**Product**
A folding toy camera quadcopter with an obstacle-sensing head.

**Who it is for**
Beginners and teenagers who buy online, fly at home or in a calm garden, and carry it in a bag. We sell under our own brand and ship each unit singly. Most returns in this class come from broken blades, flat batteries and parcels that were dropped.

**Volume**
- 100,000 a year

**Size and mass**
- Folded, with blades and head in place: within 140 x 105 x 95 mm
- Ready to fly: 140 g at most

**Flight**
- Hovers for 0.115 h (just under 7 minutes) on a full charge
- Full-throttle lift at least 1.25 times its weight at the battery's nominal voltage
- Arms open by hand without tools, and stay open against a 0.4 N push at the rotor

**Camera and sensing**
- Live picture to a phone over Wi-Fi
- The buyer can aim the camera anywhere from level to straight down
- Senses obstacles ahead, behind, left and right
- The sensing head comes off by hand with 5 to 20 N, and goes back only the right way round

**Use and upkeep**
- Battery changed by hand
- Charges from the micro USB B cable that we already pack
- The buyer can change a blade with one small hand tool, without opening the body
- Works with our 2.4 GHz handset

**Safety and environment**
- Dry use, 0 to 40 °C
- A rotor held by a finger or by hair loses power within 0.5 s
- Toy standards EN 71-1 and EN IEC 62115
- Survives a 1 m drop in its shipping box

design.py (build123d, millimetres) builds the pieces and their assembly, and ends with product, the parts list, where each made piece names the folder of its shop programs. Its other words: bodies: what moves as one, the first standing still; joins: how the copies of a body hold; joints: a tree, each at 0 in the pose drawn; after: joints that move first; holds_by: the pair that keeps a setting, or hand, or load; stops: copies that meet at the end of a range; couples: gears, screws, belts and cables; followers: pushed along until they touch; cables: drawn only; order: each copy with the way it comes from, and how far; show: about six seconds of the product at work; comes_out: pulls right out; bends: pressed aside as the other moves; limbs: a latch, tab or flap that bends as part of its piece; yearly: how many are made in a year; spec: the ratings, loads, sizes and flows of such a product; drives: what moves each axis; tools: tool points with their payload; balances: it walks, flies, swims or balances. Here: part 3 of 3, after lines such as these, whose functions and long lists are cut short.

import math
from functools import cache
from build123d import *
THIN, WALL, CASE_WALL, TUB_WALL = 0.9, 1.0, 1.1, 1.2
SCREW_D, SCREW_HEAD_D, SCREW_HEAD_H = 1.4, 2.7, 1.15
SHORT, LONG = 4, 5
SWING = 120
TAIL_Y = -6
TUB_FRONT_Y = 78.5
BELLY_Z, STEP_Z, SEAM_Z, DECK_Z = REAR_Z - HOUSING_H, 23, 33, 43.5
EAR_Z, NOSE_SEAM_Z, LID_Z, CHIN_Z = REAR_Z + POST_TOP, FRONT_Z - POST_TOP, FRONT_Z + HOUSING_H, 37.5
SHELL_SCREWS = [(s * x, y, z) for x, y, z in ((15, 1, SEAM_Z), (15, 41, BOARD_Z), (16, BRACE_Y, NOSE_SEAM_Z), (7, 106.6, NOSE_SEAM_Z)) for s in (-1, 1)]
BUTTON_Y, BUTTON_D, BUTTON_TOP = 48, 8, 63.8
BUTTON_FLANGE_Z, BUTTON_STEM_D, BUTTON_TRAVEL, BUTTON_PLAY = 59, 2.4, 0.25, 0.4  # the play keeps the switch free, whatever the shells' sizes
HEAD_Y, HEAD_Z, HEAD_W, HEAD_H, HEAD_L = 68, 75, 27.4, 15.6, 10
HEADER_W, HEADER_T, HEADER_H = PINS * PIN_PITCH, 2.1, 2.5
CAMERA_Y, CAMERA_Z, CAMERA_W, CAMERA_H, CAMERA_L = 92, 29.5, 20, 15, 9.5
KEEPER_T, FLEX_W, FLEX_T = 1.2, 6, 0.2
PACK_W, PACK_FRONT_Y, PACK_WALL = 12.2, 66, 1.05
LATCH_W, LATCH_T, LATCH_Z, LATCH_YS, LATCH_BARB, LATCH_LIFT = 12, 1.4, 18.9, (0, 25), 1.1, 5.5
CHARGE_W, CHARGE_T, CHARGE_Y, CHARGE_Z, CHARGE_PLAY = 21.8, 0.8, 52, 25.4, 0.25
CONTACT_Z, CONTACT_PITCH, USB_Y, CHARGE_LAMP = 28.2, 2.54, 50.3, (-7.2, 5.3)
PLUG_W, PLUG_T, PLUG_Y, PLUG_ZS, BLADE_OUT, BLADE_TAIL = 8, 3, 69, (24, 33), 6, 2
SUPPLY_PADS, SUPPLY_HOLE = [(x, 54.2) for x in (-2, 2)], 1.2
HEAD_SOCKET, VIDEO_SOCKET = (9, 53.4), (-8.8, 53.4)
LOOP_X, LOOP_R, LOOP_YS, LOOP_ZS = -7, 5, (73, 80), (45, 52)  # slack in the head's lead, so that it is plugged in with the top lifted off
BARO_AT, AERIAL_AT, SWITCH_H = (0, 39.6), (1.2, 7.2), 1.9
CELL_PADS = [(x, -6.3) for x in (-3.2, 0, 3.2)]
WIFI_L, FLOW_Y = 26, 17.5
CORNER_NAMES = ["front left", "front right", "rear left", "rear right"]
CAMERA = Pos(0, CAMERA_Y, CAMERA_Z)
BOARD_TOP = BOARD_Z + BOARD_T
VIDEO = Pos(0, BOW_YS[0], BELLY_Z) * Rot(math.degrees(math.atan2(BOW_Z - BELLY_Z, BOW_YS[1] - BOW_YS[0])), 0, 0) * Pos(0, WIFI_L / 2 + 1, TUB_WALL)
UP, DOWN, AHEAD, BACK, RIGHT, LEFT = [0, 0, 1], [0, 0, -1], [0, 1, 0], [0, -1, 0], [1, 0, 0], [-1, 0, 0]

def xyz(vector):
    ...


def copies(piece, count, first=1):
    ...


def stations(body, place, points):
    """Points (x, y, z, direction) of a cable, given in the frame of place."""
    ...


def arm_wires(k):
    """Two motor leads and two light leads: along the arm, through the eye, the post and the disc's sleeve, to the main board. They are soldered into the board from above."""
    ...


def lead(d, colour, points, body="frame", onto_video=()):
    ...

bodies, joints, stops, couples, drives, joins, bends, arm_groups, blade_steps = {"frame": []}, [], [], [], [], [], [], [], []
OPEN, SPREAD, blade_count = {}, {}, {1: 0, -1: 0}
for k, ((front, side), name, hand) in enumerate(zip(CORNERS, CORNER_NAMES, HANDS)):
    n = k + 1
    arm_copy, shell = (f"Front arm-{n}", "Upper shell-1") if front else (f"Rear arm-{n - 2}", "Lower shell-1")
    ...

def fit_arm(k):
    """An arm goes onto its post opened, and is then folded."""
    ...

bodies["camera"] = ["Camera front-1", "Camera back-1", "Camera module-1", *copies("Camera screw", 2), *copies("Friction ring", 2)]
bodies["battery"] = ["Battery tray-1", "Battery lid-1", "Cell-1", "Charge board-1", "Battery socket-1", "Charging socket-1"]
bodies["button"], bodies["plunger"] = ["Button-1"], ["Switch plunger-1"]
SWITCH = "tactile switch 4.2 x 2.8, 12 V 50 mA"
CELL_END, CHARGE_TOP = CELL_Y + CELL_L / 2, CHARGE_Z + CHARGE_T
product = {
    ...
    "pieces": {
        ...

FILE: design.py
        "Wire sleeve": {"bought": "silicone sleeve 1.5 x 3.5, 3 long", "material": "silicone", "finish": "white rubber", "grams": 0.03},  # grips the four leads in the disc
        "Friction ring": {"bought": "ORING 3x1"},
        "Emitter": {"bought": "infrared LED 3 mm, 940 nm, 1.35 V 100 mA", "material": "epoxy", "finish": "#4a4650 plastic", "grams": 0.1},
        "Receiver": {"bought": "infrared receiver module 38 kHz, 5 mm dome, 2.7 to 5.5 V 1 mA", "material": "epoxy", "finish": "#0c0c10 plastic", "grams": 0.3},
        "Camera module": {"bought": "camera module 720p with M7 lens, 3.3 V 0.2 W", "material": "plastic", "finish": "#0c0c10 plastic", "grams": 0.8},
        "Flow camera": {"bought": "optical flow camera module, 3.3 V 0.1 W", "material": "plastic", "finish": "#0c0c10 plastic", "grams": 0.4},
        "Video module": {"bought": "Wi-Fi video module 2.4 GHz, 3.7 V 0.8 W", "material": "FR4", "finish": "blue plastic", "grams": 1.8},
        "Cell": {"bought": "lithium polymer cell 802042, 3.7 V 600 mAh 25C, with protection circuit and thermistor", "material": "aluminium laminate", "finish": "aluminium", "grams": 13},
        "Battery plug": {"bought": "2-way blade plug, 2.54 pitch, 10 A", "material": "PA6", "finish": "black plastic", "grams": 0.4},
        "Battery socket": {"bought": "2-way blade socket, 2.54 pitch, 10 A", "material": "PA6", "finish": "black plastic", "grams": 0.2},
        "Charging socket": {"bought": "micro USB B socket, 5 V", "material": "steel", "finish": "nickel", "grams": 0.2},
        "Head plug": {"bought": "stacking pin header 1 x 7, 1.27 pitch, 1 A", "material": "PA6", "finish": "black plastic", "grams": 0.25},
        "Head jack": {"bought": "socket housing 1 x 7, 1.27 pitch, 1 A", "material": "PA6", "finish": "black plastic", "grams": 0.15},
        "Head socket": {"bought": "JST SH socket, 7 ways", "material": "PA6", "finish": "white plastic", "grams": 0.1},
        "Video socket": {"bought": "JST SH socket, 4 ways", "material": "PA6", "finish": "white plastic", "grams": 0.1},
        "Switch": {"bought": SWITCH, "material": "steel", "finish": "nickel", "grams": 0.04},
        "Switch plunger": {"bought": SWITCH, "material": "PA6", "finish": "black plastic", "grams": 0.01},
        **{f"{use} screw": {"bought": f"TAPPING {SCREW_D}x{SHORT}", "finish": "blackened steel"} for use in ("Arm", "Hub", "Board", "Keeper")},
        **{f"{use} screw": {"bought": f"TAPPING {SCREW_D}x{LONG}", "finish": "blackened steel"} for use in ("Pod", "Disc", "Shell", "Canopy", "Head", "Camera")},
    },
    "bodies": bodies,
    "joins": [*joins, ["Light guide-1", "Canopy-1", "glue"], ["Head back-1", "Upper shell-1", "snap"], ["Head front-1", "Upper shell-1", "snap"],
              *([diode, "Head board-1", "solder"] for diode in (*copies("Emitter", 4), "Receiver-1", "Head plug-1")),
              *([part, "Main board-1", "solder"] for part in ("Switch-1", "Head socket-1", "Video socket-1")),
              ["Barometer pad-1", "Main board-1", "glue"], ["Cell-1", "Battery tray-1", "glue"],  # double-sided tape
              ["Video module-1", "Lower shell-1", "glue"], ["Flow camera-1", "Lower shell-1", "glue"],  # double-sided tape
              ["Battery lid-1", "Battery tray-1", "snap"],
              ["Battery socket-1", "Charge board-1", "solder"], ["Charging socket-1", "Charge board-1", "solder"]],
    # A rear arm has no lock: "after" only keeps its blades off the folded front arm. Rotors and blades likewise wait for room
    "joints": [*joints,
               {"name": "camera tilt", "type": "hinge", "on": "frame", "moves": "camera", "at": xyz(CAMERA.position), "axis": LEFT, "range": [0, 90], "holds_by": ["Friction ring-1", "Lower shell-1"]},
               {"name": "battery", "type": "slide", "on": "frame", "moves": "battery", "at": [0, TAIL_Y, CONTACT_Z], "axis": BACK, "range": [0, PACK_FRONT_Y - TAIL_Y + 2],
                "comes_out": True, "after": {"battery latch": LATCH_LIFT}, "holds_by": ["Battery tray-1", "Lower shell-1"]},
               {"name": "button", "type": "slide", "on": "frame", "moves": "button", "at": [0, BUTTON_Y, BUTTON_TOP], "axis": DOWN, "range": [-BUTTON_PLAY, BUTTON_TRAVEL],
                "holds_by": "hand"},  # it rests on the plunger, and the switch's own spring lifts it back
               {"name": "switch", "type": "slide", "on": "frame", "moves": "plunger", "at": [0, BUTTON_Y, BOARD_TOP + SWITCH_H], "axis": DOWN, "range": [0, BUTTON_TRAVEL]}],
    "followers": [{"joint": "switch", "between": ["Switch plunger-1", "Button-1"], "toward": -1}],
    "limbs": [{"name": "battery latch", "of": "Battery tray-1", "box": [[-LATCH_W / 2 - 0.3, LATCH_YS[0] - 0.3, LATCH_Z - LATCH_BARB - 0.3], [LATCH_W / 2 + 0.3, LATCH_YS[1] - 1, LATCH_Z + LATCH_T + 0.3]],
               "at": [0, LATCH_YS[1] - 1, LATCH_Z + LATCH_T / 2], "axis": LEFT, "range": [0, LATCH_LIFT]}],
    "stops": [*stops, {"joint": "camera tilt", "at": 0, "between": ["Camera front-1", "Camera keeper-1"]}, {"joint": "camera tilt", "at": 90, "between": ["Camera back-1", "Camera keeper-1"]},
              {"joint": "battery", "at": 0, "between": ["Battery tray-1", "Lower shell-1"]},
              {"joint": "button", "at": -BUTTON_PLAY, "between": ["Button-1", "Canopy-1"]}, {"joint": "switch", "at": BUTTON_TRAVEL, "between": ["Switch plunger-1", "Switch-1"]}],
    "couples": couples,
    "bends": bends,
    "drives": drives,
    "tools": [{"on": "Camera front-1", "at": [0, CAMERA_Y + CAMERA_L, CAMERA_Z], "payload_kg": 0}],  # it carries nothing beyond its own camera
    "balances": True,
    # Hover: 6550 rpm and 3.4 mN m at each rotor, 1.4 A a motor. Full throttle: 1.7 times the weight on a fresh cell (8600 rpm, 2.4 A a motor), 1.4 times at 3.7 V.
    # Rails. VBAT: 3.7 V from the cell, through its protection, a 15 A fuse, the blade plug and two 22 AWG leads; 4.7 A in hover, 9.9 A at full throttle.
    # +3V0: regulator on the main board, 50 mA, for controller, radio, inertial sensor and barometer. VBUS: 5 V 0.25 A from micro USB, to charge at 0 to 40 C.
    # Each motor: one low-side MOSFET (60 A) with its diode and a 10 milliohm shunt, and two 28 AWG leads through its hinge.
    # A blocked motor draws 7 to 10 A; the controller reads each shunt, and stops all four motors when one passes 5 A for 0.1 s.
    # Arm lights: one MOSFET for all, 10 mA each, two leads each.
    # VIDEO: VBAT through a high-side MOSFET, 0.3 A. Video module: VIDEO and a serial pair, by its JST SH socket; it feeds both cameras.
    # Head: seven cores from a JST SH socket to its jack (VIDEO, ground, four emitter gates, echo). The emitters send 60 mA bursts of 38 kHz in turn.
    # Button: wakes the controller; a long press turns motors, lights, head and video off, and the controller sleeps. The handset's stop key cuts the motors. There are no brakes or encoders.
    "cables": [
        *(wire for k in range(4) for wire in arm_wires(k)),
        *(lead(1.3, colour, [(way * CONTACT_PITCH / 2, PLUG_Y + PLUG_T / 2 + BLADE_TAIL - 0.3, CONTACT_Z + 0.8, UP), (way * 2.2, PLUG_Y + 3.4, 38, UP), (way * 2.2, PLUG_Y - 2, 43.2, BACK),
                             (pad[0], pad[1] + 5, 43.2, BACK), (*pad, BOARD_TOP, DOWN)]) for way, pad, colour in zip((-1, 1), SUPPLY_PADS, ("red", "black"))),
        lead(1.5, "grey", [(HEADER_W / 2 + 0.2, HEAD_Y, LID_Z + 2, RIGHT), (9.6, HEAD_Y, LID_Z - 3, DOWN), (9.6, HEAD_Y + 5, LID_Z - 8, AHEAD),
                           *((x, LOOP_YS[1], LOOP_ZS[1], LEFT) for x in (0, LOOP_X)), (LOOP_X - LOOP_R, sum(LOOP_YS) / 2, sum(LOOP_ZS) / 2, (0, -1, -1)),
                           *((x, LOOP_YS[0], LOOP_ZS[0], RIGHT) for x in (LOOP_X, 0)), (HEAD_SOCKET[0], HEAD_Y - 3, BOARD_TOP + 3, (0, -1, -0.4)),
                           (HEAD_SOCKET[0], HEAD_SOCKET[1] + 1.6, BOARD_TOP + 1.45, BACK)]),
        lead(1.2, "yellow", [(VIDEO_SOCKET[0], VIDEO_SOCKET[1] + 1.6, BOARD_TOP + 1.45, AHEAD), (VIDEO_SOCKET[0], PACK_FRONT_Y, BOARD_TOP + 1.45, AHEAD), (-8.5, PACK_FRONT_Y + 7.5, 30, DOWN)],
             onto_video=[(-7.8, WIFI_L / 2 + 11, 2.1, BACK), (-7.8, WIFI_L / 2, 2.1, BACK)]),
        {"d": FLEX_T, "finish": "#b8742a plastic", "through": [  # the camera's flat flex
            *stations("camera", CAMERA, [(0, -1, 0, BACK), (0, -CAMERA_L, 0, BACK)]),
            *stations("frame", Location(), [(0, TUB_FRONT_Y + 2, CHIN_Z, UP), (3, TUB_FRONT_Y - 0.5, CHIN_Z + 4, BACK), (8.5, TUB_FRONT_Y - 4, 30, DOWN)]),
            *stations("frame", VIDEO, [(8.5, WIFI_L / 2 + 11, 2.1, BACK), (6, WIFI_L / 2, 2.1, BACK)])]},
        lead(0.8, "black", [(3, FLOW_Y + 3.5, BELLY_Z + TUB_WALL + 2.1, AHEAD)], onto_video=[(7.5, 2 - WIFI_L / 2, 2.1, AHEAD), (7.5, WIFI_L / 2 - 4, 2.1, AHEAD)]),
        *(lead(1.2, colour, [(x, CELL_END, CHARGE_TOP + 4.5, AHEAD), (x, CHARGE_Y + y - 4.5, CHARGE_TOP + 4.5, AHEAD), (x, CHARGE_Y + y, CHARGE_TOP, DOWN)], "battery") for (x, y), colour in zip(CELL_PADS, ("red", "white", "black"))),
        lead(0.8, "grey", [(*AERIAL_AT, BOARD_TOP, UP), (AERIAL_AT[0], AERIAL_AT[1] + 3, DECK_Z, (0, 0.8, 1)), (AERIAL_AT[0], AERIAL_AT[1] + 26, 52, (0, 1, 0.2))]),  # quarter-wave aerial; its end is free
    ],
    "order": [
        {"put": ["Lower shell-1"]},
        *arm_groups[2], *fit_arm(2), *arm_groups[3], *fit_arm(3),
        {"put": ["Video module-1", "Flow camera-1", "Battery plug-1"], "from": UP, "travel": 40},
        {"group": "camera", "steps": [{"put": ["Camera front-1"]}, {"put": ["Camera module-1"], "from": BACK, "travel": 14}, {"put": ["Camera back-1"], "from": BACK, "travel": 8},
                                      {"put": copies("Camera screw", 2), "from": BACK, "travel": 15}, {"put": ["Friction ring-1"], "from": LEFT, "travel": 6}, {"put": ["Friction ring-2"], "from": RIGHT, "travel": 6}]},
        {"put": ["@camera"], "from": UP, "travel": 25}, {"put": ["Camera keeper-1"], "from": UP, "travel": 15}, {"put": copies("Keeper screw", 2), "from": UP, "travel": 8},
        {"group": "main board", "steps": [{"put": ["Main board-1"]}, {"put": ["Switch-1", "Switch plunger-1"], "from": UP, "travel": 5},
                                          {"put": ["Head socket-1", "Video socket-1", "Barometer pad-1"], "from": UP, "travel": 5}]},
        {"put": ["@main board"], "from": UP, "travel": 15}, {"put": copies("Board screw", 2), "from": UP, "travel": 8},
        {"group": "head board", "steps": [{"put": ["Head board-1"]}, {"put": ["Head plug-1"], "from": DOWN, "travel": 5}, {"put": [*copies("Emitter", 4), "Receiver-1"], "from": UP, "travel": 8}]},
        {"group": "head", "steps": [{"put": ["Head back-1"]}, {"put": ["@head board"], "from": AHEAD, "travel": 14}, {"put": ["Head front-1"], "from": AHEAD, "travel": 14},
                                    {"put": copies("Head screw", 2), "from": AHEAD, "travel": 15}]},
        {"group": "canopy", "steps": [{"put": ["Canopy-1"]}, {"put": ["Light guide-1", "Button-1"], "from": DOWN, "travel": 25}]},
        *arm_groups[0], *arm_groups[1],
        {"group": "top", "steps": [{"put": ["Upper shell-1"]}, {"put": ["Head jack-1"], "from": UP, "travel": 8}, {"put": ["@canopy"], "from": UP, "travel": 20},
                                   {"put": copies("Canopy screw", 3), "from": DOWN, "travel": 25}, *fit_arm(0), *fit_arm(1)]},
        {"put": ["@top"], "from": UP, "travel": 50}, {"put": copies("Shell screw", len(SHELL_SCREWS)), "from": DOWN, "travel": 35},
        *blade_steps[1], *blade_steps[0], {"put": ["@head"], "from": UP, "travel": 15},
        {"group": "charge board", "steps": [{"put": ["Charge board-1"]}, {"put": ["Battery socket-1", "Charging socket-1"], "from": UP, "travel": 5}]},
        {"group": "battery", "steps": [{"put": ["Battery tray-1"]}, {"put": ["@charge board"], "from": UP, "travel": 12}, {"put": ["Cell-1"], "from": UP, "travel": 12},
                                       {"put": ["Battery lid-1"], "from": UP, "travel": 12}]},  # the cell's leads are soldered before the lid goes on
        {"put": ["@battery"], "from": BACK, "travel": 70},
    ],
    "show": [
        {"move": {name: SWING for name in OPEN if "front" in name}, "seconds": 1},
        {"move": {name: SWING for name in OPEN if "rear" in name}, "seconds": 1},
        {"move": {"button": BUTTON_TRAVEL}, "seconds": 0.2}, {"move": {"button": 0}, "light": True, "seconds": 0.2},
        {"move": SPREAD, "seconds": 0.6},
        {"move": {**{f"{name} rotor": 1440 for name in CORNER_NAMES}, "camera tilt": 60}, "seconds": 3, "steady": True},
    ],
    "spec": {"grams": 110, "volts": 3.7, "watts": 17, "run_hours": 0.115},
}
